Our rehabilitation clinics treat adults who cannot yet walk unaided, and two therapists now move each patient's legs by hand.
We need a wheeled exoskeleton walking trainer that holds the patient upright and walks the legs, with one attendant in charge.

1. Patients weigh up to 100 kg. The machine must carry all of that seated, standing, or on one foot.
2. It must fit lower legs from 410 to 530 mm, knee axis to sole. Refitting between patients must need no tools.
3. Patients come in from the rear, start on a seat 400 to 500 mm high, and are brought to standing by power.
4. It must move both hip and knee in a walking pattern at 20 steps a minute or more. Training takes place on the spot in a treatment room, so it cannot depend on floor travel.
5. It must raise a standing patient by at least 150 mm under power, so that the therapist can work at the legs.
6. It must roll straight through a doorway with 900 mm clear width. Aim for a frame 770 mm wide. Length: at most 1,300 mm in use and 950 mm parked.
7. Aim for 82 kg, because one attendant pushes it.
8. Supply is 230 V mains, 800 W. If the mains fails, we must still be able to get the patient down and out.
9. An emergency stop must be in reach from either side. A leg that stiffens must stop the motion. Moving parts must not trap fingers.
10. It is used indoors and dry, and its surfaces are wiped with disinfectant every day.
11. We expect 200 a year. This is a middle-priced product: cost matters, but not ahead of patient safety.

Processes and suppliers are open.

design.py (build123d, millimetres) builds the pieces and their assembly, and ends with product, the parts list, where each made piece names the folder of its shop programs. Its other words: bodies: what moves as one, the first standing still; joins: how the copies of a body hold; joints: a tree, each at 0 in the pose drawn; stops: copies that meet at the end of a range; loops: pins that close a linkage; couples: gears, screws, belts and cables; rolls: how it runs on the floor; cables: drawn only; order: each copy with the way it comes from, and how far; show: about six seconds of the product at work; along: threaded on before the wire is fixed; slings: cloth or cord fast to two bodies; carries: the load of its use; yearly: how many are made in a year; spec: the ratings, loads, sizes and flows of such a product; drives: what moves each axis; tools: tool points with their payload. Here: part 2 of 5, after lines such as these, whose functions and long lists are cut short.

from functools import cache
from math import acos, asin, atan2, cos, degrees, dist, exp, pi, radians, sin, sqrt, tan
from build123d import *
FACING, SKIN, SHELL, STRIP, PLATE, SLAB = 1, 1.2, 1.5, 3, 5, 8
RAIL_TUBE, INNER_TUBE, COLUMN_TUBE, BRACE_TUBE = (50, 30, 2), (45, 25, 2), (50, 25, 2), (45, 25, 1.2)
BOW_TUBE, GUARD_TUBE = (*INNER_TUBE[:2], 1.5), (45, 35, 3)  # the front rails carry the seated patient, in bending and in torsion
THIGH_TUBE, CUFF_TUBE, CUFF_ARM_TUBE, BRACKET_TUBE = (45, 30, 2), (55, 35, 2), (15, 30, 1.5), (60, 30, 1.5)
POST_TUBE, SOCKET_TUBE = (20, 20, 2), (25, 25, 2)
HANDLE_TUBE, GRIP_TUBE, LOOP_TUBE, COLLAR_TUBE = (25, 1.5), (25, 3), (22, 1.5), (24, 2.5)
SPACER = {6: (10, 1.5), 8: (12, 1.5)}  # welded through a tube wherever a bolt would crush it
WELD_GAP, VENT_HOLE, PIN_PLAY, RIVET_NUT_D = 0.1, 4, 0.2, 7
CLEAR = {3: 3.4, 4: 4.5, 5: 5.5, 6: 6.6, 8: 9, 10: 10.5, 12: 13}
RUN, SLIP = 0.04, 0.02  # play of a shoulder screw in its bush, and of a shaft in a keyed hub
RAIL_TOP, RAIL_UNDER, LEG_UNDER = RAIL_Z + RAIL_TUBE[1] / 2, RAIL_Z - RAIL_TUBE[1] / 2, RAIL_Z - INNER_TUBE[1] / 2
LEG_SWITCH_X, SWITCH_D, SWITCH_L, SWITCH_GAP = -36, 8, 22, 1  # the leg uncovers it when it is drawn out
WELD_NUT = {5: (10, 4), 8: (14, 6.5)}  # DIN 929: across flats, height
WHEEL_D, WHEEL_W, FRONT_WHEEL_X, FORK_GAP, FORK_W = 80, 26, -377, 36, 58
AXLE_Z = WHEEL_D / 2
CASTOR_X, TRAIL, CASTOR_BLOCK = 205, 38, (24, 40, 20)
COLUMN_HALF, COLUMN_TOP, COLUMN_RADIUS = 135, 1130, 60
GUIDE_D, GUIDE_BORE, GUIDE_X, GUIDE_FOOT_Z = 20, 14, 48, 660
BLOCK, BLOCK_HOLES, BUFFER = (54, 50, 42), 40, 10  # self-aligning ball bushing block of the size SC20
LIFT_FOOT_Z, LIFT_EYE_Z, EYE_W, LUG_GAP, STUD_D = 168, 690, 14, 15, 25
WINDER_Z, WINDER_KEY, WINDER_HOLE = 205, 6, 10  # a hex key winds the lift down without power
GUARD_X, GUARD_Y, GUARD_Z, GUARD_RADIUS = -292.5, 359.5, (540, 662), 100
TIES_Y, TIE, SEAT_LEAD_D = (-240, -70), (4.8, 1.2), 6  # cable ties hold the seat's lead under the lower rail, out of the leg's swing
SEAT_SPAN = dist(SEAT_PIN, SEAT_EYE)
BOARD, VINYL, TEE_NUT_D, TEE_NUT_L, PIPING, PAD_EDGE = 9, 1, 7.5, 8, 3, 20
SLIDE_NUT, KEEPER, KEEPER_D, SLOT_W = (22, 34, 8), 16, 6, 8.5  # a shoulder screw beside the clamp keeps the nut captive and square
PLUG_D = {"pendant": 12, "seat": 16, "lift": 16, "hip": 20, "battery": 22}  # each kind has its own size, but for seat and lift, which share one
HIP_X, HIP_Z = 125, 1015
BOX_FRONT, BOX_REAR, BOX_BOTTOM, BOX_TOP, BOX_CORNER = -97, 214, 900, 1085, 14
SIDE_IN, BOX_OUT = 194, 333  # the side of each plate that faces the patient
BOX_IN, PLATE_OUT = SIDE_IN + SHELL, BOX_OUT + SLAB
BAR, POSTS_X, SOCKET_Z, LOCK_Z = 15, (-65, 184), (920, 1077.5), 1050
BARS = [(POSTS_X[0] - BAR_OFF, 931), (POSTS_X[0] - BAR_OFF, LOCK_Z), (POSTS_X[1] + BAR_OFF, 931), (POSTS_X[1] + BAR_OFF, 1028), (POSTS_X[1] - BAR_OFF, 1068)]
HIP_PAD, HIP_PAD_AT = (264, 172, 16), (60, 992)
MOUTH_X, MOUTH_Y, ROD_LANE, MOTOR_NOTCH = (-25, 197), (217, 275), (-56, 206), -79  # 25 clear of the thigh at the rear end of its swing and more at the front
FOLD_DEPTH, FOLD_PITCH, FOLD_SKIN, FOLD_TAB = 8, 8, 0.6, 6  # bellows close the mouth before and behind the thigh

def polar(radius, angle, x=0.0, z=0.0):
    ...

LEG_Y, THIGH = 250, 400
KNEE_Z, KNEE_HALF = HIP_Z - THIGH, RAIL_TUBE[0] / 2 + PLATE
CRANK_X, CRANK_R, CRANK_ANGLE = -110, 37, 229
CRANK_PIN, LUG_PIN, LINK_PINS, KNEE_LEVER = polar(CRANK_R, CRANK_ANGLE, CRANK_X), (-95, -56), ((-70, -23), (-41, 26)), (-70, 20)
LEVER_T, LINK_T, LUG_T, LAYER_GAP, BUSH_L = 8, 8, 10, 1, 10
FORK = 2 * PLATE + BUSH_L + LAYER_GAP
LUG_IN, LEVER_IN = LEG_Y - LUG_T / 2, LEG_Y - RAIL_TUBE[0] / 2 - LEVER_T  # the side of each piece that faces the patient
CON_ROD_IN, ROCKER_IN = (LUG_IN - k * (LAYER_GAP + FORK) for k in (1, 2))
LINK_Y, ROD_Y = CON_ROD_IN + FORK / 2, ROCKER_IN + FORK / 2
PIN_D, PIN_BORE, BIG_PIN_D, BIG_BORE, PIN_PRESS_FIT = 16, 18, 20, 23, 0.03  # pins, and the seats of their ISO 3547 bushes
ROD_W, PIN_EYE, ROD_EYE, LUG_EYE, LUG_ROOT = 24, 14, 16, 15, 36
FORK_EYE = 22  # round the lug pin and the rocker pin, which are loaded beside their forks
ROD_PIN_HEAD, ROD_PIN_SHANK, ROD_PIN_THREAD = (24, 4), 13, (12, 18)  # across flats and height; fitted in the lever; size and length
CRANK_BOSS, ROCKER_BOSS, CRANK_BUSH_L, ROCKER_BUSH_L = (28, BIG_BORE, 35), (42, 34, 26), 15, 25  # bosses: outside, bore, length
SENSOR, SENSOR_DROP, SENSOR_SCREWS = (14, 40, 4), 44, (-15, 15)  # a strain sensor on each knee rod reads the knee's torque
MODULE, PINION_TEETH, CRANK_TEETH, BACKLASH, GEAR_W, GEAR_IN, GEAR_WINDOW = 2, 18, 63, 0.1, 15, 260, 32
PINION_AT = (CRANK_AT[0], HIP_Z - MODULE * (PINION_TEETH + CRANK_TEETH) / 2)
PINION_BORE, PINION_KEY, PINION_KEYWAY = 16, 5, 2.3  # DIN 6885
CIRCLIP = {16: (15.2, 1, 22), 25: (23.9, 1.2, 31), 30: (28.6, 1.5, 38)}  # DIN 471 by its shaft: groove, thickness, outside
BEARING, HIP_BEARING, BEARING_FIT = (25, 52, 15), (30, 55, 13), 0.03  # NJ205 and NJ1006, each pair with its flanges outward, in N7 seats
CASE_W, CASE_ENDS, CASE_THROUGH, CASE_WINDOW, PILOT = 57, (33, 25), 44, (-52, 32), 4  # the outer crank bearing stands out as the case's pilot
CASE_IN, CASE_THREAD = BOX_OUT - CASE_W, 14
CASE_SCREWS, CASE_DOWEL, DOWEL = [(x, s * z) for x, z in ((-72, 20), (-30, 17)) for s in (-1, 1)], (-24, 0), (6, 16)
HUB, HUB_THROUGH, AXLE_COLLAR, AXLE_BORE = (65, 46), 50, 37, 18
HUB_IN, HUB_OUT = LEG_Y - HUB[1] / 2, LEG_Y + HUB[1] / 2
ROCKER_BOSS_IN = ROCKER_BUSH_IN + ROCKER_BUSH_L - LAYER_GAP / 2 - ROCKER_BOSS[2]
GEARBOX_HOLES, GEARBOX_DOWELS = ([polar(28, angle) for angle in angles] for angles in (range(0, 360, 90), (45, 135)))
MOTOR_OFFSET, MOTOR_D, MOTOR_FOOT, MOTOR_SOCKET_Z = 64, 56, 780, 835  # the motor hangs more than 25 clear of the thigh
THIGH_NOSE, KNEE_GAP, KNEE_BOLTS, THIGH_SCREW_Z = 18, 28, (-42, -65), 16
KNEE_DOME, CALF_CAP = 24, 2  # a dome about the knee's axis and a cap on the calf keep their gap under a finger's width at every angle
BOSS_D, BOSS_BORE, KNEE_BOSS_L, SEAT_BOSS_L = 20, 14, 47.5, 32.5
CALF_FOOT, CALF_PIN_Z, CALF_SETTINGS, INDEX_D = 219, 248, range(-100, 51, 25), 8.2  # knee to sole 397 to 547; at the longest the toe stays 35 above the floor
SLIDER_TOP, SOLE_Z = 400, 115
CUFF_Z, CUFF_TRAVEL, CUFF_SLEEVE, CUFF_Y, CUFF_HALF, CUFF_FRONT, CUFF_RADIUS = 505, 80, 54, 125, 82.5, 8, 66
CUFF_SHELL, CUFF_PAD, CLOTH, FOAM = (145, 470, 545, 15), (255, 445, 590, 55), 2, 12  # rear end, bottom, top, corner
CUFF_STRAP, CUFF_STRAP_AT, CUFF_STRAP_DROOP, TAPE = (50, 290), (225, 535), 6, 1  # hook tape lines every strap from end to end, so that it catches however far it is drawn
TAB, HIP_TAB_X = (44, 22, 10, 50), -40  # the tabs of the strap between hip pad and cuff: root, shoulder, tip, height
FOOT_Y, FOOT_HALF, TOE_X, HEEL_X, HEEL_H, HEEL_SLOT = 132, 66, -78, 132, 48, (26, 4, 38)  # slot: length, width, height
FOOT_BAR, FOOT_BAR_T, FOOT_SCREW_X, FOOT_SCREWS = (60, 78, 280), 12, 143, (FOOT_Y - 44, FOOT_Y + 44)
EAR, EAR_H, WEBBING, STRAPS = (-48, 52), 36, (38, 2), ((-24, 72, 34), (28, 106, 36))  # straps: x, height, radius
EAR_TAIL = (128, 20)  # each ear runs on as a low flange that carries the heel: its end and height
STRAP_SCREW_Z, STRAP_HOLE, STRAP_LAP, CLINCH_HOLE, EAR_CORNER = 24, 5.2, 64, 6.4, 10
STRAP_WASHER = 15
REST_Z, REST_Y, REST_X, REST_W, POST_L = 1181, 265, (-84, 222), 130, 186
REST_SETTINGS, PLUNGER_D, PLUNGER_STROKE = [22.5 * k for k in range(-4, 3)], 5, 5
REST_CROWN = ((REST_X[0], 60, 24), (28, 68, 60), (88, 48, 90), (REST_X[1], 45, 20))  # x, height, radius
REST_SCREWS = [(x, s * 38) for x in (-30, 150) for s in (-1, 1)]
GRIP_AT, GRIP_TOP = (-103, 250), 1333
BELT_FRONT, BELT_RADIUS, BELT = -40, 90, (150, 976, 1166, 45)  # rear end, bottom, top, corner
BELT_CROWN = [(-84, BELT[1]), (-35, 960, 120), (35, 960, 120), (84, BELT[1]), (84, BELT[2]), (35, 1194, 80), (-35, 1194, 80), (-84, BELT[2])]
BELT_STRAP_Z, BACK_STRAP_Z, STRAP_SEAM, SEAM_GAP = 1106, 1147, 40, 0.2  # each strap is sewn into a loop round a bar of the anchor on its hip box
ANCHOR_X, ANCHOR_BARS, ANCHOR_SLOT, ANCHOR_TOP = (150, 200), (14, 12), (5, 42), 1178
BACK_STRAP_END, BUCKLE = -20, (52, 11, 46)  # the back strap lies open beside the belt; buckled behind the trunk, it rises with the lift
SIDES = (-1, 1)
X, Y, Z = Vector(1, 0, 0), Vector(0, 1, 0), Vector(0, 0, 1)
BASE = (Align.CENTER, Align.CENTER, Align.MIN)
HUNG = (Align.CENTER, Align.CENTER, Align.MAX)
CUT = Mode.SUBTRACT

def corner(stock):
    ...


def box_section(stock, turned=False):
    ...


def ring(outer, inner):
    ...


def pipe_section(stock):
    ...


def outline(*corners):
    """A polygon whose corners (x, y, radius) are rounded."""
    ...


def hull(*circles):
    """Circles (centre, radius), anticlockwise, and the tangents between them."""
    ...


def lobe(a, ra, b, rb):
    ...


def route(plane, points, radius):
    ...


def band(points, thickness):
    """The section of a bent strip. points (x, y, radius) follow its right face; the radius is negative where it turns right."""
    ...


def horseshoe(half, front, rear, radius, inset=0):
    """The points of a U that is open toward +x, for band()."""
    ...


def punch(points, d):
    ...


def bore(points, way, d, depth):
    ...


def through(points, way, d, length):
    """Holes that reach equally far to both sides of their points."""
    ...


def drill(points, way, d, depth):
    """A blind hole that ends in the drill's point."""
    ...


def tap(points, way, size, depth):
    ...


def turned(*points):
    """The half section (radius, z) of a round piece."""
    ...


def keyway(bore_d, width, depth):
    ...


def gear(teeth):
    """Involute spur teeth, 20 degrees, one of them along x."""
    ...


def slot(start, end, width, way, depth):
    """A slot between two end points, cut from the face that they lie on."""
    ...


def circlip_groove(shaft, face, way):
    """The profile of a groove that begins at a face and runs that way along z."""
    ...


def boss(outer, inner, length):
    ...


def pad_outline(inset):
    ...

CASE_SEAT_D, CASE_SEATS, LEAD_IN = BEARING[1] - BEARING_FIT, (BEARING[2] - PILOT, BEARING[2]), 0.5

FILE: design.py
def case_outline():
    return lobe((CRANK_X, 0), CASE_ENDS[0], (0, 0), CASE_ENDS[1])


def make_gear_case():
    """It stands on the hip plate at z = 0, with the hip at its origin."""
    seat, axle, inner = CASE_SEAT_D / 2, HIP_BEARING[0] / 2, CASE_W - CASE_SEATS[1]
    with BuildPart() as piece:
        extrude(case_outline(), CASE_W, dir=Z)
        revolve(Pos(CRANK_X, 0) * turned((0, 0), (seat + LEAD_IN, 0), (seat, LEAD_IN), (seat, CASE_SEATS[0]), (CASE_THROUGH / 2, CASE_SEATS[0]), (CASE_THROUGH / 2, inner), (seat, inner),
                                         (seat, CASE_W - LEAD_IN), (seat + LEAD_IN, CASE_W), (0, CASE_W)), Axis((CRANK_X, 0, 0), Z), mode=CUT)
        revolve(turned((0, 0), (axle, 0), (axle, CASE_W - LEAD_IN), (axle + LEAD_IN, CASE_W), (0, CASE_W)), mode=CUT)
        bore([(CASE_WINDOW[0], 0, 0)], Z, CASE_WINDOW[1], CASE_W)
        tap([(x, y, 0) for x, y in CASE_SCREWS], Z, 8, CASE_THREAD)
        drill([(*CASE_DOWEL, 0)], Z, DOWEL[0], DOWEL[1] - SLAB + 3)
    return piece.part


AXLE_R, AXLE_ENDS, AXLE_THREAD = HIP_BEARING[0] / 2, (BOX_IN + 1, BOX_OUT - 0.5), 16
AXLE_GROOVE = ROCKER_BOSS_IN - 0.2
AXLE_PROFILE = [(AXLE_R - 1, AXLE_ENDS[0]), (AXLE_R - RUN / 2, AXLE_ENDS[0] + 1), *[(min(r, AXLE_R - RUN / 2), z) for r, z in circlip_groove(HIP_BEARING[0], AXLE_GROOVE, -1)[::-1]],
                (AXLE_R - RUN / 2, HUB_IN - 1), (AXLE_R, HUB_IN), (AXLE_R, HUB_OUT), (AXLE_COLLAR / 2, HUB_OUT), (AXLE_COLLAR / 2, CASE_IN),
                (AXLE_R - SLIP / 2, CASE_IN), (AXLE_R - SLIP / 2, AXLE_ENDS[1] - 1), (AXLE_R - 1, AXLE_ENDS[1])]
AXLE_HOLLOW = AXLE_ENDS[1] - AXLE_ENDS[0] - 30


def make_hip_shaft():  # it stands still, drawn against its collar; thigh and rocker turn on it
    with BuildPart() as piece:
        revolve(turned((0, AXLE_ENDS[0]), *AXLE_PROFILE, (0, AXLE_ENDS[1])))
        drill([(0, 0, AXLE_ENDS[0])], Z, AXLE_BORE, AXLE_HOLLOW)
        tap([(0, 0, AXLE_ENDS[1])], -Z, 8, AXLE_THREAD)
    return piece.part


JOURNAL_FIT, GEAR_PRESS_FIT, CRANK_HEAD, CRANK_GROOVE = 0.02, 0.06, (31, 1.5), BOX_OUT + PILOT  # the journal is ground to m6 for the inner rings
JOURNAL, GEAR_SEAT = (BEARING[0] + JOURNAL_FIT) / 2, (BEARING[0] + GEAR_PRESS_FIT) / 2
CRANK_ENDS = (GEAR_IN - CRANK_HEAD[1], PLATE_OUT - 0.5)
CRANK_PROFILE = [(CRANK_HEAD[0] / 2, CRANK_ENDS[0]), (CRANK_HEAD[0] / 2, GEAR_IN), (GEAR_SEAT, GEAR_IN), (GEAR_SEAT, GEAR_IN + GEAR_W - 1), (JOURNAL, GEAR_IN + GEAR_W),
                 *[(JOURNAL if r == BEARING[0] / 2 else r, z) for r, z in circlip_groove(BEARING[0], CRANK_GROOVE, 1)], (JOURNAL, CRANK_ENDS[1] - 0.5), (JOURNAL - 0.5, CRANK_ENDS[1])]


def make_crank_shaft():  # it carries no torque: the crank pin stands in the gear
    with BuildPart() as piece:
        revolve(turned((0, CRANK_ENDS[0]), *CRANK_PROFILE, (0, CRANK_ENDS[1])))
    return piece.part


GEAR_WINDOWS, CRANK_PIN_FOOT, CRANK_PIN_COLLAR = [polar(CRANK_R, angle) for angle in range(75, 300, 70)], 25, 29


def make_crank_gear():
    with BuildPart() as piece:
        with BuildSketch(Plane.XY.offset(-GEAR_W / 2)):
            add(gear(CRANK_TEETH))
            punch([(0, 0)], BEARING[0])
            punch([(CRANK_R, 0)], CRANK_PIN_FOOT)
            punch(GEAR_WINDOWS, GEAR_WINDOW)
        extrude(amount=GEAR_W)
    return piece.part


def make_hip_pinion():
    with BuildPart() as piece:
        with BuildSketch(Plane.XY.offset(-GEAR_W / 2)):
            add(gear(PINION_TEETH))
            add(keyway(PINION_BORE, PINION_KEY, PINION_KEYWAY), mode=CUT)
        extrude(amount=GEAR_W)
    return piece.part


def pin(profile):
    with BuildPart() as piece:
        revolve(turned((0, profile[0][1]), *profile, (0, profile[-1][1])))
    return piece.part


def fork_pin_profile(foot, length, groove=None):
    """The foot is pressed into a fork; the rest is the journal."""
    tight, free = (PIN_D + PIN_PRESS_FIT) / 2, (PIN_D - RUN) / 2
    notch = [(min(r, free), z) for r, z in circlip_groove(PIN_D, groove, 1)] if groove else []
    return [(tight - LEAD_IN, 0), (tight, LEAD_IN), (tight, foot - 1), (free, foot), *notch, (free, length - LEAD_IN), (free - LEAD_IN, length)]


LUG_GROOVE = LUG_IN + LUG_T + 0.1 - CON_ROD_IN
LINK_PIN_PROFILE, LUG_PIN_PROFILE = fork_pin_profile(PLATE, FORK), fork_pin_profile(FORK, LUG_GROOVE + 2.3, LUG_GROOVE)
ROCKER_PIN_PROFILE = fork_pin_profile(FORK, LINK_Y + BUSH_L / 2 + LEAD_IN - ROCKER_IN)
BIG_JOURNAL, CRANK_PIN_SEAT = (BIG_PIN_D - RUN) / 2, (CRANK_PIN_FOOT + GEAR_PRESS_FIT) / 2
CRANK_PIN_PROFILE = [(CRANK_PIN_SEAT - 0.2, 0.5 - GEAR_W), (CRANK_PIN_SEAT, 1.5 - GEAR_W), (CRANK_PIN_SEAT, 0), (CRANK_PIN_COLLAR / 2, 0), (CRANK_PIN_COLLAR / 2, CRANK_HEAD[1]),
                     (BIG_JOURNAL, CRANK_HEAD[1], 0.5), (BIG_JOURNAL, GEAR_IN - CON_ROD_IN - LEAD_IN), (BIG_JOURNAL - LEAD_IN, GEAR_IN - CON_ROD_IN)]
ROD_PIN_L, ROD_PIN_FIT, RELIEF = BUSH_L + LAYER_GAP, LEVER_T - 1, (9.4, 3)  # DIN 76 relief: diameter, width
ROD_PIN_TIP = ROD_PIN_FIT + ROD_PIN_THREAD[1]
ROD_PIN_PROFILE = [(BIG_JOURNAL, -ROD_PIN_L), (BIG_JOURNAL, 0), ((ROD_PIN_SHANK - SLIP) / 2, 0), ((ROD_PIN_SHANK - SLIP) / 2, ROD_PIN_FIT), (RELIEF[0] / 2, ROD_PIN_FIT), (RELIEF[0] / 2, ROD_PIN_FIT + RELIEF[1]),
                   (ROD_PIN_THREAD[0] / 2, ROD_PIN_FIT + RELIEF[1]), (ROD_PIN_THREAD[0] / 2, ROD_PIN_TIP - 1), (ROD_PIN_THREAD[0] / 2 - 1, ROD_PIN_TIP)]


def make_link_pin():
    return pin(LINK_PIN_PROFILE)


def make_lug_pin():
    return pin(LUG_PIN_PROFILE)


def make_rocker_pin():
    return pin(ROCKER_PIN_PROFILE)


def make_crank_pin():  # pressed into the gear up to its collar
    return pin(CRANK_PIN_PROFILE)


def make_rod_pin():  # its shank fits the knee lever, and the nut draws its shoulder against it
    with BuildPart() as piece:
        add(pin(ROD_PIN_PROFILE))
        with BuildSketch(Plane.XY.offset(-ROD_PIN_L)):
            RegularPolygon(ROD_PIN_HEAD[0] / 2, 6, major_radius=False)
        extrude(amount=-ROD_PIN_HEAD[1])
    return piece.part


def make_con_rod():  # one plate of the fork
    with BuildPart() as piece:
        with BuildSketch():
            add(hull((CRANK_PIN, CRANK_BOSS[0] / 2 + 4), (LUG_PIN, FORK_EYE), (LINK_PINS[0], PIN_EYE)))
            punch([CRANK_PIN], CRANK_BOSS[0] + WELD_GAP)
            punch([LUG_PIN, LINK_PINS[0]], PIN_D)
        extrude(amount=PLATE / 2, both=True)
    return piece.part


def make_crank_boss():
    return boss(*CRANK_BOSS)


def make_knee_link():
    length = dist(*LINK_PINS)
    with BuildPart() as piece:
        with BuildSketch():
            with Locations((0, length / 2)):
                SlotCenterToCenter(length, 2 * PIN_EYE, rotation=90)
            punch([(0, 0), (0, length)], PIN_BORE)
        extrude(amount=LINK_T / 2, both=True)
    return piece.part


def make_rocker():  # one plate of the fork
    with BuildPart() as piece:
        with BuildSketch():
            add(hull(((0, 0), ROCKER_BOSS[0] / 2 + 5), (LINK_PINS[1], FORK_EYE), (KNEE_LEVER, PIN_EYE)))
            punch([(0, 0)], ROCKER_BOSS[0] + WELD_GAP)
            punch([LINK_PINS[1], KNEE_LEVER], PIN_D)
        extrude(amount=PLATE / 2, both=True)
    return piece.part


def make_rocker_boss():
    return boss(*ROCKER_BOSS)


# Leg
HUB_SEAT_D = HIP_BEARING[1] - BEARING_FIT
HUB_PROFILE = [(HUB_THROUGH / 2, HUB[1] / 2 - HIP_BEARING[2]), (HUB_SEAT_D / 2, HUB[1] / 2 - HIP_BEARING[2]), (HUB_SEAT_D / 2, HUB[1] / 2 - LEAD_IN), (HUB_SEAT_D / 2 + LEAD_IN, HUB[1] / 2), (HUB[0] / 2, HUB[1] / 2)]


def make_thigh_hub():
    with BuildPart() as piece:
        revolve(turned(*HUB_PROFILE, *[(r, -z) for r, z in HUB_PROFILE[::-1]]))
    return piece.part


LUG_TOP, LUG_SLOT, THIGH_TOP = LUG_PIN[1] + LUG_EYE, LUG_T + PIN_PLAY, -28
LUG_NECK, LUG_WRAP = -70, 180  # where the lug's upper edge leaves the crank boss's path, and the angle at which it meets the hub
LUG_WINDOW_AT, LUG_WINDOW = (-37, -50), 32
THIGH_SLOT = (LUG_TOP - LUG_ROOT - LUG_SLOT / 2, THIGH_TOP + LUG_SLOT / 2)  # open at the top, so that the lug drops in under the hub


def make_thigh_lug():  # it is welded to the hub, which takes the con rod's thrust, and into both walls of the thigh
    half, front = THIGH_TUBE[1] / 2, LUG_PIN[0] - LUG_EYE
    with BuildPart() as piece:
        with BuildSketch():
            add(outline((half, THIGH_TOP), polar(HUB[0] / 2 - 2, LUG_WRAP), (LUG_NECK, LUG_TOP, 30), (front, LUG_TOP, 14), (front, LUG_TOP - 2 * LUG_EYE + 3, 14),
                        (-half - 5, LUG_TOP - LUG_ROOT, 20), (half, LUG_TOP - LUG_ROOT)))
            punch([(0, 0)], HUB[0])
            punch([LUG_WINDOW_AT], LUG_WINDOW)
            punch([LUG_PIN], PIN_BORE)
        extrude(amount=LUG_T / 2, both=True)
    return piece.part


def make_thigh():
    width, depth, _ = THIGH_TUBE
    with BuildPart() as piece:
        extrude(Plane.XY.offset(THIGH_TOP) * box_section(THIGH_TUBE, turned=True), -THIGH_TOP - THIGH - THIGH_NOSE)
        through([(0, 0, 0)], Y, HUB[0], width)
        slot(*[(-depth / 2, 0, z) for z in THIGH_SLOT], LUG_SLOT, X, depth)
        through([(0, 0, -THIGH)], Y, BOSS_D + WELD_GAP, width)
        bore([(0, 0, THIGH_SCREW_Z - THIGH)], -X, RIVET_NUT_D, depth)  # a drain hole, closed by a screw
    return piece.part


def make_knee_boss():
    return boss(BOSS_D, BOSS_BORE, KNEE_BOSS_L)


def make_knee_rod():
    with BuildPart() as piece:
        with BuildSketch():
            Rectangle(ROD_W, THIGH, align=(Align.CENTER, Align.MIN))
            Circle(ROD_EYE)
            with Locations((0, THIGH)):
                Circle(PIN_EYE)
            fillet(vertices().filter_by(lambda v: 1 < v.Y < THIGH - 1), 30)
            punch([(0, 0)], BIG_BORE)
            punch([(0, THIGH)], PIN_BORE)
            punch([(0, THIGH - SENSOR_DROP + z) for z in SENSOR_SCREWS], 4)
        extrude(amount=LINK_T / 2, both=True)
    return piece.part


def make_knee_plate():
    with BuildPart() as piece:
        with BuildSketch():
            add(lobe((0, 0), 17, (0, KNEE_BOLTS[1]), 14))
            punch([(0, 0)], 12 + PIN_PLAY)
            punch([(0, z) for z in KNEE_BOLTS], 8 + PIN_PLAY)
        extrude(amount=PLATE / 2, both=True)
    return piece.part


def make_knee_lever():  # its foot is widest where its weld to the calf begins
    (x, z), foot = KNEE_LEVER, KNEE_BOLTS[1] - 14
    with BuildPart() as piece:
        with BuildSketch():
            add(outline((15, foot, 10), (26, -KNEE_GAP, 40), (26, z + 18, 30), (x - 16, z + 18, 16), (x - 16, z - 14, 16), (-32, -8, 36), (-15, foot, 10)))
            punch([(0, 0)], 12 + PIN_PLAY)
            punch([(0, z) for z in KNEE_BOLTS], 8)
            punch([KNEE_LEVER], ROD_PIN_SHANK)
        extrude(amount=LEVER_T / 2, both=True)
    return piece.part


CALF_SLOT = (CUFF_Z - CUFF_TRAVEL - 4, CUFF_Z + KEEPER + KEEPER_D / 2)


def make_calf():
    with BuildPart() as piece:
        extrude(Plane.XY.offset(CALF_FOOT) * box_section(RAIL_TUBE, turned=True), KNEE_Z - KNEE_GAP - CALF_FOOT)
        through([(0, 0, KNEE_Z + z) for z in KNEE_BOLTS], Y, SPACER[8][0] + WELD_GAP, RAIL_TUBE[0])
        through([(0, 0, CALF_PIN_Z)], X, INDEX_D, RAIL_TUBE[1])
        slot(*[(-RAIL_TUBE[1] / 2, 0, z) for z in CALF_SLOT], SLOT_W, X, RAIL_TUBE[1])
    return piece.part


def make_calf_cap():
    with BuildPart() as piece:
        with BuildSketch():
            RectangleRounded(RAIL_TUBE[1] - 1, RAIL_TUBE[0] - 2, corner(RAIL_TUBE))
        extrude(amount=CALF_CAP)
    return piece.part


CALF_UP = SOLE_Z - CALF_FOOT  # there the foot bar meets the calf
SLIDER_NOTCH = (SLIDE_NUT[0] + 2, CUFF_Z - CUFF_TRAVEL + CALF_UP - 13, 4)  # clears the cuff's nut: width, lower end, corner


def make_calf_slider():  # its side walls stay whole: they carry the patient's weight in shear
    depth = INNER_TUBE[1]
    with BuildPart() as piece:
        extrude(Plane.XY.offset(SOLE_Z) * box_section(INNER_TUBE, turned=True), SLIDER_TOP - SOLE_Z)
        through([(0, 0, CALF_PIN_Z + rise) for rise in CALF_SETTINGS], X, INDEX_D, depth)
        with BuildSketch(Plane.YZ):
            with Locations((0, SLIDER_TOP)):
                RectangleRounded(SLIDER_NOTCH[0], 2 * (SLIDER_TOP - SLIDER_NOTCH[1]), SLIDER_NOTCH[2])
        extrude(amount=depth, mode=CUT)
    return piece.part


def make_foot_bar():
    width, inner, outer = FOOT_BAR
    with BuildPart() as piece:
        with BuildSketch():
            with Locations((0, (inner + outer) / 2)):
                RectangleRounded(width, outer - inner, 5)
            punch([(FOOT_SCREW_X - HIP_X, y) for y in FOOT_SCREWS], 6)
        extrude(amount=FOOT_BAR_T / 2, both=True)
    return piece.part


EAR_Y = FOOT_HALF + 2 * STRIP
EAR_SECTION = [(-EAR_Y, EAR_H), (-EAR_Y, 0, 2 * STRIP), (EAR_Y, 0, 2 * STRIP), (EAR_Y, EAR_H)]
EAR_TOP = [(*EAR_TAIL, 8), (EAR[1], EAR_TAIL[1], 4), (EAR[1], EAR_H, EAR_CORNER), (EAR[0], EAR_H, EAR_CORNER)]


def sole():
    with BuildSketch() as shape:
        add(outline((TOE_X, -FOOT_HALF, 24), (HEEL_X, -FOOT_HALF), (HEEL_X, FOOT_HALF), (TOE_X, FOOT_HALF, 24)))
        with Locations((HEEL_X, 0)):
            Circle(FOOT_HALF)
        punch([(FOOT_SCREW_X, y - FOOT_Y) for y in FOOT_SCREWS], CLEAR[6])
    return shape.sketch


def make_footplate():
    with BuildPart() as piece:
        extrude(Plane.YZ.offset(EAR[0]) * band(EAR_SECTION, STRIP), EAR_TAIL[0] - EAR[0], dir=X)
        extrude(Plane.XZ * outline((EAR[0], 0), (EAR_TAIL[0], 0), *EAR_TOP), EAR_Y, both=True, mode=Mode.INTERSECT)
        extrude(sole(), STRIP, dir=Z)
        bore([(x, -EAR_Y, STRAP_SCREW_Z) for x, _, _ in STRAPS], Y, CLINCH_HOLE, 2 * EAR_Y)
    return piece.part


RIM_R, RIM_WING = FOOT_HALF - 2, 62


def heel_wing():
    """One straight end of the rim, seen from the side; x runs forward from the heel's centre."""
    with BuildSketch() as shape:
        add(outline((0, 0), (RIM_WING, 0), (RIM_WING, HEEL_H - 8, 8), (24, HEEL_H + 24, 8), (6, HEEL_H), (0, HEEL_H)))
        with Locations((36, HEEL_H - 3)):
            SlotOverall(34, 4, rotation=-40, mode=CUT)
    return shape.sketch


def make_heel_rim():
    with BuildPart() as piece:
        with BuildSketch():
            with Locations((HEEL_X, 0)):
                add(ring(2 * RIM_R, 2 * (RIM_R - SHELL)))
            split(bisect_by=Plane.YZ.offset(HEEL_X))
        extrude(amount=HEEL_H)
        for y in (-RIM_R, RIM_R - SHELL):
            extrude(Plane((HEEL_X, y, 0), -X, Y) * heel_wing(), SHELL, dir=Y)
        slot(*[(HEEL_X, s * HEEL_SLOT[0] / 2, HEEL_SLOT[2]) for s in SIDES], HEEL_SLOT[1], X, RIM_R)
    return piece.part


def strap_section(strap, under):
    """One half of a foot strap, from its ear to the end of the lap. The tab lies under the strap and the two tapes."""
    _, height, radius = strap
    half, top = EAR_Y + WEBBING[1], height - under * (WEBBING[1] + 2 * TAPE)
    return [(half, 10), (half, top, radius), (-STRAP_LAP / 2, top)]


def foot_strap(section):
    width, thick = WEBBING
    with BuildPart() as piece:
        extrude(Plane.YZ * band(section, thick), width / 2, both=True)
        bore([(0, EAR_Y, STRAP_SCREW_Z)], Y, STRAP_HOLE, thick)
    return piece.part


TOE_SECTION, TOE_TAB_SECTION, INSTEP_SECTION, INSTEP_TAB_SECTION = (strap_section(strap, under) for strap in STRAPS for under in (False, True))


def make_toe_strap():
    return foot_strap(TOE_SECTION)


def make_toe_tab():
    return foot_strap(TOE_TAB_SECTION)


def make_instep_strap():
    return foot_strap(INSTEP_SECTION)


def make_instep_tab():
    return foot_strap(INSTEP_TAB_SECTION)


def make_cuff_sleeve():
    with BuildPart() as piece:
        extrude(box_section(CUFF_TUBE, turned=True), CUFF_SLEEVE / 2, both=True)
        bore([(0, 0, 0)], X, SLOT_W, CUFF_TUBE[1])
        bore([(0, 0, KEEPER)], X, CLEAR[KEEPER_D], CUFF_TUBE[1])
    return piece.part


CUFF_ARM_OFF = CUFF_ARM_TUBE[0] / 2  # the arm follows the shell round to its front, where the knee presses
CUFF_ARM_PATH = [(HIP_X + 12, CUFF_HALF + CUFF_ARM_OFF), (CUFF_FRONT - CUFF_ARM_OFF, CUFF_HALF + CUFF_ARM_OFF), (CUFF_FRONT - CUFF_ARM_OFF, CUFF_RADIUS - CUFF_HALF)]


def make_cuff_arm():
    with BuildPart() as piece:
        sweep(Plane((*CUFF_ARM_PATH[0], 0), Y, X) * box_section(CUFF_ARM_TUBE), route(Plane.XY, CUFF_ARM_PATH, CUFF_RADIUS + CUFF_ARM_OFF))
    return piece.part


def wrap_round(section, thickness, bottom, top, end_radius):
    """An upright U of sheet whose two rear ends are rounded."""
    with BuildPart() as piece:
        extrude(Plane.XY.offset(bottom) * band(section, thickness), top - bottom, dir=Z)
        fillet(piece.edges().filter_by(Axis.Y).group_by(Axis.X)[-1], end_radius)
    return piece.part

CUFF_SHELL_SECTION, CUFF_WRAP_SECTION, CUFF_PAD_SECTION = (horseshoe(CUFF_HALF, CUFF_FRONT, rear, CUFF_RADIUS, inset) for rear, inset in ((CUFF_SHELL[0], 0), (CUFF_PAD[0], SHELL), (CUFF_PAD[0], SHELL + CLOTH)))


def make_cuff_shell():
    return wrap_round(CUFF_SHELL_SECTION, SHELL, *CUFF_SHELL[1:])


def make_cuff_wrap():
    return wrap_round(CUFF_WRAP_SECTION, CLOTH, *CUFF_PAD[1:])


def make_cuff_pad():
    return wrap_round(CUFF_PAD_SECTION, FOAM, *CUFF_PAD[1:])


def make_cuff_strap():  # it hangs open; closed, it crosses behind the calf to the tape on the other wing
    with BuildPart() as piece:
        with BuildSketch():
            RectangleRounded(*CUFF_STRAP, 4, align=(Align.CENTER, Align.MAX))
        extrude(amount=WEBBING[1] / 2, both=True)
    return piece.part


# Rests and trunk support
def make_rest_plate():
    grip_x, grip_y = GRIP_AT[0], GRIP_AT[1] - REST_Y
    with BuildPart() as piece:
        with BuildSketch():
            add(outline((REST_X[0] + 4, -50, 8), (REST_X[1] - 14, -50, 12), (REST_X[1] - 14, 50, 12), (REST_X[0] + 4, 50, 8),
                        (REST_X[0] + 4, grip_y + 19, 3), (grip_x - 19, grip_y + 19, 18), (grip_x - 19, grip_y - 19, 18), (REST_X[0] + 4, grip_y - 19, 3)))
            punch(REST_SCREWS, CLEAR[6])
            with Locations((sum(POSTS_X) / 2, 0)):
                RectangleRounded(176, 48, 12, mode=CUT)
        extrude(amount=SLAB / 2, both=True)
    return piece.part


def make_rest_post():
    with BuildPart() as piece:
        extrude(box_section(POST_TUBE), -POST_L)
    return piece.part


def make_index_post():
    with BuildPart() as piece:
        add(make_rest_post())
        bore([(0, 0, LOCK_Z - REST_Z - rise) for rise in REST_SETTINGS], -X, PLUNGER_D + 1, POST_TUBE[0])
    return piece.part


GRIP_TUBE_L = GRIP_TOP - 3 - REST_Z - SLAB


def make_grip_tube():
    with BuildPart() as piece:
        extrude(pipe_section(GRIP_TUBE), GRIP_TUBE_L)
    return piece.part


def rest_body(inset):
    front, rear = REST_X[0] + inset, REST_X[1] - inset
    crown = [(min(max(x, front), rear), z - inset, r + (inset if k == 2 else -inset)) for k, (x, z, r) in enumerate(REST_CROWN)]
    with BuildPart() as body:
        extrude(Plane.XZ * outline((front, 0), (rear, 0), *crown[::-1]), REST_W / 2 - inset, both=True)
        sides = body.faces().filter_by(Axis.Y).edges()
        fillet([e for e in sides if e.center().Z > 1], 14 - inset)
    return body.part


def make_rest_board():
    with BuildPart() as piece:
        with BuildSketch():
            with Locations((sum(REST_X) / 2, 0)):
                RectangleRounded(REST_X[1] - REST_X[0] - 2 * VINYL, REST_W - 2 * VINYL, 14 - VINYL)
            punch(REST_SCREWS, TEE_NUT_D)
        extrude(amount=BOARD)
    return piece.part


def make_rest_foam():
    with BuildPart() as piece:
        add(rest_body(VINYL))
        split(bisect_by=Plane.XY.offset(BOARD))
    return piece.part


def make_rest_cover():
    with BuildPart() as piece:
        add(rest_body(0))
        add(rest_body(VINYL), mode=CUT)
    return piece.part


def hip_cushion(inset):
    with BuildPart() as body:
        with BuildSketch():
            RectangleRounded(HIP_PAD[0] - 2 * inset, HIP_PAD[1] - 2 * inset, 20 - inset)
        extrude(amount=HIP_PAD[2] - inset)
        fillet(body.edges().group_by(Axis.Z)[-1], 9 - inset)
    return body.part


def make_hip_foam():
    return hip_cushion(VINYL)


def make_hip_cover():  # its hem clears the belt anchor, on whose foot the foam gives way
    with BuildPart() as piece:
        add(hip_cushion(0))
        add(hip_cushion(VINYL), mode=CUT)
        split(bisect_by=Plane.XY.offset(PLATE))
    return piece.part


BELT_HALF = SIDE_IN - HIP_PAD[2]
BELT_SECTION, BELT_PAD_SECTION = (horseshoe(BELT_HALF, BELT_FRONT, BELT[0], BELT_RADIUS, inset) for inset in (0, CLOTH))


def belt_layer(section, thickness):
    with BuildPart() as piece:
        add(wrap_round(section, thickness, *BELT[1:]))
        extrude(Plane.YZ.offset(section[1][0]) * outline(*BELT_CROWN), thickness, dir=X)
    return piece.part


def make_trunk_belt():
    return belt_layer(BELT_SECTION, CLOTH)


def make_belt_pad():
    return belt_layer(BELT_PAD_SECTION, FOAM)


ANCHOR_IN, ANCHOR_SCREWS, INNER_BARS = SIDE_IN - PLATE, BARS[3:], BARS[:3]
FRONT_BAR, REAR_BAR = ANCHOR_X[0] + ANCHOR_BARS[0], ANCHOR_X[1] - ANCHOR_BARS[1]  # the edges that face the slots
FLAT_HEAD = (13.44, 3.72, 4)  # ISO 10642 M6


def belt_anchor(side):
    (front, rear), (low, high) = ANCHOR_X, ANCHOR_SCREWS
    with BuildPart() as piece:
        with BuildSketch():
            add(outline((front, ANCHOR_TOP, 10), (front, high[1] - 14, 12), (low[0] - 14, low[1] - 12, 10), (BOX_REAR, low[1] - 12, 8), (BOX_REAR, high[1] - 14, 10), (rear, BOX_TOP, 20), (rear, ANCHOR_TOP, 10)))
            with Locations((FRONT_BAR + ANCHOR_SLOT[0] / 2, BELT_STRAP_Z), (REAR_BAR - ANCHOR_SLOT[0] / 2, BACK_STRAP_Z)):
                RectangleRounded(*ANCHOR_SLOT, 1.5, mode=CUT)
        extrude(amount=PLATE / 2, both=True)
        with Locations(*[Plane((x, z, side * PLATE / 2), z_dir=side * Z) for x, z in ANCHOR_SCREWS]):
            CounterSinkHole(CLEAR[6] / 2, FLAT_HEAD[0] / 2, counter_sink_angle=90)
    return piece.part


def make_left_anchor():
    return belt_anchor(-1)


def make_right_anchor():
    return belt_anchor(1)


# Each belt strap is sewn across half the belt's front, leaves its corner on a tangent, goes round the anchor's front bar and is sewn back on itself.
BELT_CORNER, STRAP_OUT, STRAP_IN = (BELT_FRONT + BELT_RADIUS, BELT_HALF - BELT_RADIUS), SIDE_IN + CLOTH, ANCHOR_IN - CLOTH - 1
STRAP_KNEE = (ANCHOR_X[0] - 2 * CLOTH, STRAP_OUT)
STRAP_ANGLE = degrees(atan2(STRAP_KNEE[1] - BELT_CORNER[1], STRAP_KNEE[0] - BELT_CORNER[0]) - asin((BELT_RADIUS + CLOTH) / dist(BELT_CORNER, STRAP_KNEE)))
STRAP_TAIL = (STRAP_KNEE[0] - (STRAP_OUT - STRAP_IN - (2 * CLOTH + SEAM_GAP) / cos(radians(STRAP_ANGLE))) / tan(radians(STRAP_ANGLE)), STRAP_IN)
BELT_STRAP_SECTION = [polar(-STRAP_SEAM, STRAP_ANGLE, *STRAP_TAIL), (*STRAP_TAIL, -10), *[(FRONT_BAR + CLOTH, y, 2 * CLOTH) for y in (STRAP_IN, STRAP_OUT)], (*STRAP_KNEE, 10),
                      (BELT_FRONT - CLOTH, BELT_CORNER[1] + (BELT_RADIUS + CLOTH) * tan(radians(45 - STRAP_ANGLE / 2)), BELT_RADIUS + CLOTH), (BELT_FRONT - CLOTH, SEAM_GAP)]
BACK_STRAP_IN = ANCHOR_IN - 3 * CLOTH
BACK_STRAP_SECTION = [(BACK_STRAP_END, BACK_STRAP_IN), *[(ANCHOR_X[1] + CLOTH, y, 2 * CLOTH) for y in (BACK_STRAP_IN, STRAP_OUT)], (REAR_BAR - CLOTH, STRAP_OUT, 2 * CLOTH),
                      *[(REAR_BAR - CLOTH - back, BACK_STRAP_IN + 2 * CLOTH + SEAM_GAP, *radius) for back, *radius in ((0, -CLOTH), (STRAP_SEAM,))]]


def trunk_strap(section):
    with BuildPart() as piece:
        extrude(band(section, CLOTH), WEBBING[0] / 2, both=True)
    return piece.part


def make_belt_strap():
    return trunk_strap(BELT_STRAP_SECTION)


def make_back_strap():
    return trunk_strap(BACK_STRAP_SECTION)


def make_strap_tab():
    root, shoulder, tip, height = TAB
    with BuildPart() as piece:
        with BuildSketch():
            add(outline((-root / 2, 0), (root / 2, 0), (root / 2, shoulder, 20), (tip / 2, height, 2), (-tip / 2, height, 2), (-root / 2, shoulder, 20)))
        extrude(amount=CLOTH / 2, both=True)
    return piece.part


# Standard parts
BUTTON_HEAD = {3: (5.7, 1.65, 2), 4: (7.6, 2.2, 2.5), 5: (9.5, 2.75, 3), 6: (10.5, 3.3, 4), 8: (14, 4.4, 5), 10: (17.5, 5.5, 6)}
CAP_HEAD = {5: (8.5, 5, 4), 8: (13, 8, 6)}
SHOULDER_HEAD = {6: (10, 4.5, 3, 5, 9.5), 10: (16, 7, 5, 8, 13), 12: (18, 9, 6, 10, 16)}  # ISO 7379: head, height, key, thread, its length
LIFT_FOOT_BOLT = (10, LUG_GAP + 2 * PLATE, (16, 4, 5, 8, 10))  # shoulder, its length, low head
NUT = {4: (7, 3.2, 5), 6: (10, 5.2, 7), 8: (13, 6.8, 9.2), 10: (16, 8.4, 11.4), 12: (18, 10.8, 14.4)}


def socket(top, across, depth):
    with BuildSketch() as key:
        RegularPolygon(across / 2, 6, major_radius=False)
    extrude(Plane.XY.offset(top) * key.sketch, -depth, mode=CUT)


def shank(size, start, end):
    return [(size / 2, start), (size / 2, end + 0.12 * min(size, 5)), (size / 2 - 0.12 * min(size, 5), end), (0, end)]


@cache
def button_screw(size, length):
    d, h, key = BUTTON_HEAD[size]
    with BuildPart() as piece:
        revolve(turned((0, h), (0.2 * d, h), (0.45 * d, 0.4 * h), (d / 2, 0.15 * h), (d / 2, 0), *shank(size, 0, -length)))
        socket(h, key * 0.8, 0.6 * h)
    return piece.part


@cache
def cap_screw(size, length):
    d, h, key = CAP_HEAD[size]
    with BuildPart() as piece:
        revolve(turned((0, h), (0.45 * d, h), (d / 2, 0.9 * h), (d / 2, 0), *shank(size, 0, -length)))
        socket(h, key, 0.55 * h)
    return piece.part


def flat_screw(size, length):
    d, h, key = FLAT_HEAD
    with BuildPart() as piece:
        revolve(turned((0, 0), (d / 2, 0), *shank(size, -h, -length)))
        socket(0, key, 0.6 * h)
    return piece.part


@cache
def shoulder_screw(size, length, head=None):
    d, h, key, thread, reach = head or SHOULDER_HEAD[size]
    with BuildPart() as piece:
        revolve(turned((0, h), (d / 2 - 1, h), (d / 2, h - 1), (d / 2, 0), ((size - RUN) / 2, 0), ((size - RUN) / 2, -length), *shank(thread, -length, -length - reach)))
        socket(h, key, 0.6 * h)
    return piece.part


def weld_nut(size):
    across, height = WELD_NUT[size]
    with BuildPart() as piece:
        with BuildSketch():
            RegularPolygon(across / 2, 6, major_radius=False)
            Circle(size / 2, mode=CUT)
        extrude(amount=height)
    return piece.part


@cache
def nut(size, plain=None):
    """A nylon-insert nut, or a plain one of the height given."""
    across, body, height = (NUT[size][0], plain, plain) if plain else NUT[size]
    with BuildPart() as piece:
        with BuildSketch():
            RegularPolygon(across / 2, 6, major_radius=False)
        extrude(amount=body)
        if height > body:
            with Locations((0, 0, body)):
                Cone(0.47 * across, 0.4 * across, height - body, align=BASE)
        bore([(0, 0, 0)], Z, size, height)
    return piece.part


@cache
def sleeve(outer, inner, length):
    with BuildPart() as piece:
        extrude(ring(outer, inner), length)
    return piece.part


@cache
def flanged_bush(inner, outer, length, flange, thick):
    """The flange stands on z = 0, the bush hangs below it."""
    with BuildPart() as piece:
        revolve(turned((inner / 2, thick), (inner / 2, -length), (outer / 2 - 0.3, -length), (outer / 2, 0.5 - length), (outer / 2, 0), (flange / 2, 0), (flange / 2, thick)))
    return piece.part


def make_dowel():
    with BuildPart() as piece:
        Cylinder(DOWEL[0] / 2, DOWEL[1], align=BASE)
        chamfer(piece.edges().filter_by(GeomType.CIRCLE), 0.6)
    return piece.part


def circlip(shaft):  # its two eyes are left off
    groove, thick, outside = CIRCLIP[shaft]
    with BuildPart() as piece:
        with BuildSketch():
            add(ring(outside, groove))
            Rectangle(shaft / 6, outside, align=(Align.CENTER, Align.MAX), mode=CUT)
        extrude(amount=thick)
    return piece.part


def make_clinch_stud():
    with BuildPart() as piece:
        Cylinder(2, 15, align=BASE)
        chamfer(piece.edges().group_by(Axis.Z)[-1], 0.48)
    return piece.part


def make_clinch_nut():
    with BuildPart() as piece:
        revolve(turned((2.5, -0.9), (CLINCH_HOLE / 2, -0.9), (CLINCH_HOLE / 2, 0), (4.35, 0), (4.35, 2), (2.5, 2)))
    return piece.part


def make_tee_nut():
    with BuildPart() as piece:
        revolve(turned((3, 1), (3, -TEE_NUT_L), (3.75, -TEE_NUT_L), (3.75, 0), (9.5, 0), (9.5, 1)))
    return piece.part


@cache
def tube_cap(stock):
    w, h, wall = stock
    with BuildPart() as piece:
        with BuildSketch():
            RectangleRounded(w, h, corner(stock))
        extrude(amount=3)
        chamfer(piece.edges().group_by(Axis.Z)[-1], 1)
        extrude(box_section((w - 2 * wall, h - 2 * wall, 1.5)), -8)
    return piece.part


def make_knee_dome():
    width, depth, wall = THIGH_TUBE
    with BuildPart() as piece:
        with BuildSketch(Plane.XY.offset(-THIGH_NOSE)):
            RectangleRounded(depth, width, corner(THIGH_TUBE))
        extrude(amount=-KNEE_DOME)
        Cylinder(KNEE_DOME, 2 * width, rotation=(90, 0, 0), mode=Mode.INTERSECT)
        extrude(Plane.XY.offset(-THIGH_NOSE) * box_section((depth - 2 * wall, width - 2 * wall, 1.5)), 7)
    return piece.part


# Bought units
def make_tyre():
    with BuildPart() as piece:
        revolve(turned((30, -WHEEL_W / 2), (WHEEL_D / 2, -WHEEL_W / 2, 7), (WHEEL_D / 2, WHEEL_W / 2, 7), (30, WHEEL_W / 2)))
    return piece.part


def make_wheel_hub():
    with BuildPart() as piece:
        revolve(turned((6.05, -14), (14, -14), (18, -11), (26, -11), (30, -13), (30, 13), (26, 11), (18, 11), (14, 14), (6.05, 14)))
    return piece.part


def make_wheel_axle():
    with BuildPart() as piece:
        revolve(turned((4.1, -FORK_GAP / 2), (8, -FORK_GAP / 2), (8, -14.2), (6, -14.2), (6, 14.2), (8, 14.2), (8, FORK_GAP / 2), (4.1, FORK_GAP / 2)))
    return piece.part


HOOD_TOP, HOOD_HALF, HOOD_RIVET = 104, 23, (-24, 74)


def make_castor_stem():
    with BuildPart() as piece:
        revolve(turned((0, LEG_UNDER + 18), (6, LEG_UNDER + 18), (6, LEG_UNDER), (25, LEG_UNDER), (25, LEG_UNDER - 5), (21, LEG_UNDER - 7),
                       (24, HOOD_TOP + 0.1), (7, HOOD_TOP + 0.1), (7, HOOD_TOP - 12), (11, HOOD_TOP - 12), (11, HOOD_TOP - 16), (0, HOOD_TOP - 16)))
    return piece.part


def make_castor_hood():
    with BuildPart() as piece:
        with BuildSketch(Plane.XZ):
            add(lobe((-TRAIL, AXLE_Z), 35, (-4, 76), 28))
            add(outline((-62, 58), (0, 58), (0, HOOD_TOP), (-46, HOOD_TOP, 10)))
        extrude(amount=HOOD_HALF, both=True)
        with Locations((0, 0, 80)):
            Cylinder(27, HOOD_TOP - 80, align=BASE)
        bore([(-TRAIL, -14.2, AXLE_Z)], Y, WHEEL_D + 4, 28.4)
        with Locations(Plane((-TRAIL, 0, AXLE_Z), z_dir=Y)):
            Cylinder(6, 30)
        revolve(turned((0, HOOD_TOP), (7.05, HOOD_TOP), (7.05, HOOD_TOP - 11.9), (11.2, HOOD_TOP - 11.9), (11.2, HOOD_TOP - 16.2), (0, HOOD_TOP - 16.2)), mode=CUT)
    return piece.part


def disc(d, thickness):
    with BuildPart() as piece:
        Cylinder(d / 2, thickness, align=BASE)
        chamfer(piece.edges().group_by(Axis.Z)[-1], thickness / 2)
    return piece.part


def make_castor_pedal():
    with BuildPart() as piece:
        extrude(Plane.XZ * outline((-44, 86), (-40, HOOD_TOP + 1, 3), (-66, HOOD_TOP + 1, 8), (-88, 92, 3), (-84, 84, 2), (-66, 90)), 19, both=True)
        add(make_castor_hood(), mode=CUT)
    return piece.part


def make_guide_shaft():
    length = COLUMN_TOP - GUIDE_FOOT_Z
    with BuildPart() as piece:
        Cylinder(GUIDE_D / 2 - 0.01, length, align=BASE)
        chamfer(piece.edges().filter_by(GeomType.CIRCLE), 1)
        tap([(0, 0, 0)], Z, 8, 20)
        bore([(0, 0, length)], -Z, GUIDE_BORE, length - 30)
    return piece.part


def make_guide_cap():
    with BuildPart() as piece:
        revolve(turned((0, 1.2), (COLLAR_TUBE[0] / 2, 1.2), (COLLAR_TUBE[0] / 2 + 1, 0), (GUIDE_BORE / 2 + 0.02, 0), (GUIDE_BORE / 2 + 0.02, -8), (GUIDE_BORE / 2 - 1, -10), (0, -10)))
    return piece.part


def make_guide_block():
    w, length, h = BLOCK
    with BuildPart() as piece:
        extrude(Plane.XZ * outline((-w / 2, 0), (w / 2, 0), (w / 2, h), (-w / 2, h)), length / 2, both=True)
        bore([(0, -length / 2, h / 2)], Y, GUIDE_D + 0.02, length)
        bore([(i * BLOCK_HOLES / 2, j * BLOCK_HOLES / 2, 0) for i in SIDES for j in SIDES], Z, 5.3, h)
    return piece.part


def eye(x, radius, width, hole):
    """An actuator's eye about y, at x along its axis."""
    with Locations(Plane((x, 0, 0), z_dir=Y)):
        Cylinder(radius, width)
    bore([(x, -width / 2, 0)], Y, hole, width)


def barrel(*steps):
    """Cylinders (diameter, from, to) along x."""
    for d, start, end in steps:
        with Locations(Plane.YZ.offset(start)):
            Cylinder(d / 2, end - start, align=BASE)


def neck(start, end, width, height):
    with Locations(((start + end) / 2, 0, 0)):
        Box(abs(end - start), width, height)


LIFT_SPAN = LIFT_EYE_Z - LIFT_FOOT_Z


def make_lift_case():
    with BuildPart() as piece:
        barrel((46, 22, 240), (36, 240, LIFT_SPAN - 45))
        neck(0, 22, EYE_W, 22)
        eye(0, 12, EYE_W, 10.2)
        bore([(LIFT_SPAN - 45, 0, 0)], -X, 22.1, 232)
        with BuildSketch(Plane.XZ):
            with Locations((WINDER_Z - LIFT_FOOT_Z, 0)):
                RegularPolygon(WINDER_KEY / 2, 6, major_radius=False)
        extrude(amount=23, both=True, mode=CUT)
    return piece.part


def make_lift_rod():
    with BuildPart() as piece:
        barrel((22, LIFT_SPAN - 275, LIFT_SPAN - 16))
        neck(LIFT_SPAN - 16, LIFT_SPAN, EYE_W, 16)
        eye(LIFT_SPAN, 11, EYE_W, 10.05)
    return piece.part


def make_seat_case():
    with BuildPart() as piece:
        barrel((42, 80, 235))
        with BuildSketch(Plane.YZ.offset(26)):
            with Locations((0, -2)):
                RectangleRounded(74, 60, 14)
        extrude(amount=62)
        with Locations((57, -8, -30)):
            Cylinder(29, 72, align=HUNG)
        fillet(piece.edges().group_by(Axis.Z)[0], 8)
        neck(0, 26, EYE_W, 24)
        eye(0, 13, EYE_W, 10.05)
        bore([(235, 0, 0)], -X, 25.1, 172)
    return piece.part


def make_seat_rod():
    with BuildPart() as piece:
        barrel((25, 185, SEAT_SPAN - 34))
        neck(SEAT_SPAN - 34, SEAT_SPAN, EYE_W, 20)
        eye(SEAT_SPAN, 12, EYE_W, 10.05)
    return piece.part


def make_seat_release():
    with BuildPart() as piece:
        extrude(Plane.YZ.offset(96) * ring(50, 42), 14)
        extrude(Plane.XZ * outline((96, -23), (96, -40, 6), (170, -48, 3), (170, -41, 3), (110, -32, 4), (110, -23)), 7, both=True)
    return piece.part


MOTOR_SOCKET = Plane((-MOTOR_OFFSET - MOTOR_D / 2, MOTOR_SOCKET_Z - PINION_AT[1], 0), z_dir=-X)
GEARBOX_JOURNAL, GEARBOX_THREAD, GEARBOX_NECK = 20, 12, -58


def make_gearmotor():
    """z is its output axis; it has the same faces on both sides. Under the motor are the brake's lever and the hexagon that winds it by hand."""
    foot, (front, rear) = MOTOR_FOOT - PINION_AT[1], (s * MOTOR_D / 2 - MOTOR_OFFSET for s in SIDES)
    with BuildPart() as piece:
        with BuildSketch():
            add(outline((40, -34, 14), (40, 40, 14), (-34, 40, 14), (-MOTOR_OFFSET, 10, 10), (-MOTOR_OFFSET, -18, 4), (front, -18, 8), (front, GEARBOX_NECK), (rear, GEARBOX_NECK), (rear, -34, 4)))
        extrude(amount=CASE_W / 2, both=True)
        with Locations(Plane((-MOTOR_OFFSET, GEARBOX_NECK, 0), z_dir=-Y)):
            Cylinder(MOTOR_D / 2, GEARBOX_NECK - foot, align=BASE)
        fillet(piece.edges().group_by(Axis.Y)[0], 6)
        with BuildSketch(Plane((-MOTOR_OFFSET, foot, 0), X, -Y)):
            RegularPolygon(4, 6, major_radius=False)
            with Locations((-24, 0)):
                SlotOverall(30, 8)
        extrude(amount=6)
        with Locations(MOTOR_SOCKET):
            Cylinder(PLUG_D["hip"] / 2 + 1.5, 4)
            Cylinder(PLUG_D["hip"] / 2, 9, align=BASE)
        bore([(0, 0, -CASE_W / 2)], Z, GEARBOX_JOURNAL + 0.05, CASE_W)
        for s in SIDES:
            bore([(x, y, s * CASE_W / 2) for x, y in GEARBOX_HOLES], -s * Z, 6, GEARBOX_THREAD)
            bore([(x, y, s * CASE_W / 2) for x, y in GEARBOX_DOWELS], -s * Z, DOWEL[0] + SLIP, 10)
    return piece.part


def make_gearbox_shaft():
    """From the pinion's middle, z outward."""
    seat, half, end = (PINION_BORE - SLIP) / 2, GEAR_W / 2, BOX_OUT - 4 - GEAR_IN - GEAR_W / 2
    with BuildPart() as piece:
        revolve(turned((0, end), (GEARBOX_JOURNAL / 2, end), (GEARBOX_JOURNAL / 2, half), (seat, half), *[(min(r, seat), z) for r, z in circlip_groove(PINION_BORE, -half, -1)], (seat, -half - 2.6), (0, -half - 2.6)))
        with Locations((0, PINION_BORE / 2 - 0.5, 0)):
            Box(PINION_KEY, PINION_KEY, GEAR_W - 1)
    return piece.part


def make_knee_sensor():
    with BuildPart() as piece:
        Box(*SENSOR, align=BASE)
        fillet(piece.edges().filter_by(Axis.Z), 3)
        bore([(0, y, 0) for y in SENSOR_SCREWS], Z, CLEAR[4], SENSOR[2])
    return piece.part


def make_leg_switch():
    with BuildPart() as piece:
        Cylinder(SWITCH_D / 2, SWITCH_L, align=BASE)
    return piece.part


def bellows(length, width, collar=0):
    """x runs from the thigh to the edge of the mouth, under which its tab lies. A collar closes the gaps beside the thigh."""
    folds = round(length / FOLD_PITCH)
    pleats = [(FOLD_SKIN + (length - 2) * k / (2 * folds - 1), -1.5 - (FOLD_DEPTH if k % 2 == 0 else 0)) for k in range(2 * folds - 1)]
    with BuildPart() as piece:
        extrude(Plane.XZ * band([(length + FOLD_TAB, 0), (length - 2, 0), *pleats[::-1]], FOLD_SKIN), width / 2, both=True)
        Box(1.5, width, FOLD_DEPTH + 4, align=(Align.MIN, Align.CENTER, Align.MAX))
        if collar:
            with Locations(*[(0, s * (width + THIGH_TUBE[0]) / 4, 0) for s in SIDES]):
                Box(collar, (width - THIGH_TUBE[0]) / 2, 1.5, align=(Align.MAX, Align.CENTER, Align.MAX))
    return piece.part


def make_front_bellows():
    return bellows(HIP_X - THIGH_TUBE[1] / 2 - MOUTH_X[0], MOUTH_Y[1] - MOUTH_Y[0])


def make_rear_bellows():
    return bellows(MOUTH_X[1] - HIP_X - THIGH_TUBE[1] / 2, 2 * (LEG_Y - MOUTH_Y[0]), THIGH_TUBE[1])


def tape(width, length):
    with BuildPart() as piece:
        Box(width, length, TAPE)
    return piece.part


def foot_tape(section):
    with BuildPart() as piece:
        extrude(Plane.YZ * band(section, TAPE), WEBBING[0] / 2, both=True)
    return piece.part


def hook_tape(section):
    """It lines the strap from the ear to its end."""
    (_, (half, top, radius), (end, _)), inset = section, WEBBING[1]
    return foot_tape([(half - inset, EAR_H + 1), (half - inset, top - inset, radius - inset), (end, top - inset)])


def loop_tape(section):
    """It covers the tab from the washer to its end."""
    _, (half, top, radius), (end, _) = section
    return foot_tape([(half + TAPE, STRAP_SCREW_Z + STRAP_WASHER / 2 + 1), (half + TAPE, top + TAPE, radius + TAPE), (end, top + TAPE)])


def buckle(prongs):  # one half, toward -x from the strap's end; the strap's turn round its bar is left off
    length, thick, width = BUCKLE
    with BuildPart() as piece:
        with Locations((14, 0, 0)):
            Box(22 if prongs else length, thick, width, align=(Align.MAX, Align.CENTER, Align.CENTER))
        fillet(piece.edges().filter_by(Axis.X), 3)
        Box(14, CLOTH, WEBBING[0], align=(Align.MIN, Align.CENTER, Align.CENTER), mode=CUT)
        if prongs:
            with Locations(*[(-8, 0, z) for z in (-16, 0, 16)]):
                Box(28, thick - 4.4, 6, align=(Align.MAX, Align.CENTER, Align.CENTER))
        else:
            with Locations((-8, 0, 0)):
                Box(length, thick - 4, width - 6, align=(Align.MAX, Align.CENTER, Align.CENTER), mode=CUT)
            through([(-18, 0, s * (width / 2 + 2)) for s in SIDES], Y, 18, thick)
    return piece.part


def make_pad_piping():
    with BuildPart() as piece:
        extrude(pad_outline(-PIPING / 2) - pad_outline(0), PIPING, dir=Z)
    return piece.part


def make_rest_piping():
    seam = rest_body(0).faces().sort_by(Axis.Y)[-1].outer_wire()
    with BuildPart() as piece:
        extrude(Face(seam, [seam.offset_2d(-PIPING)]), PIPING / 2, dir=Y)
    return piece.part


LEAD_Z = GUARD_Z[0] - (GUARD_TUBE[0] + SEAT_LEAD_D) / 2
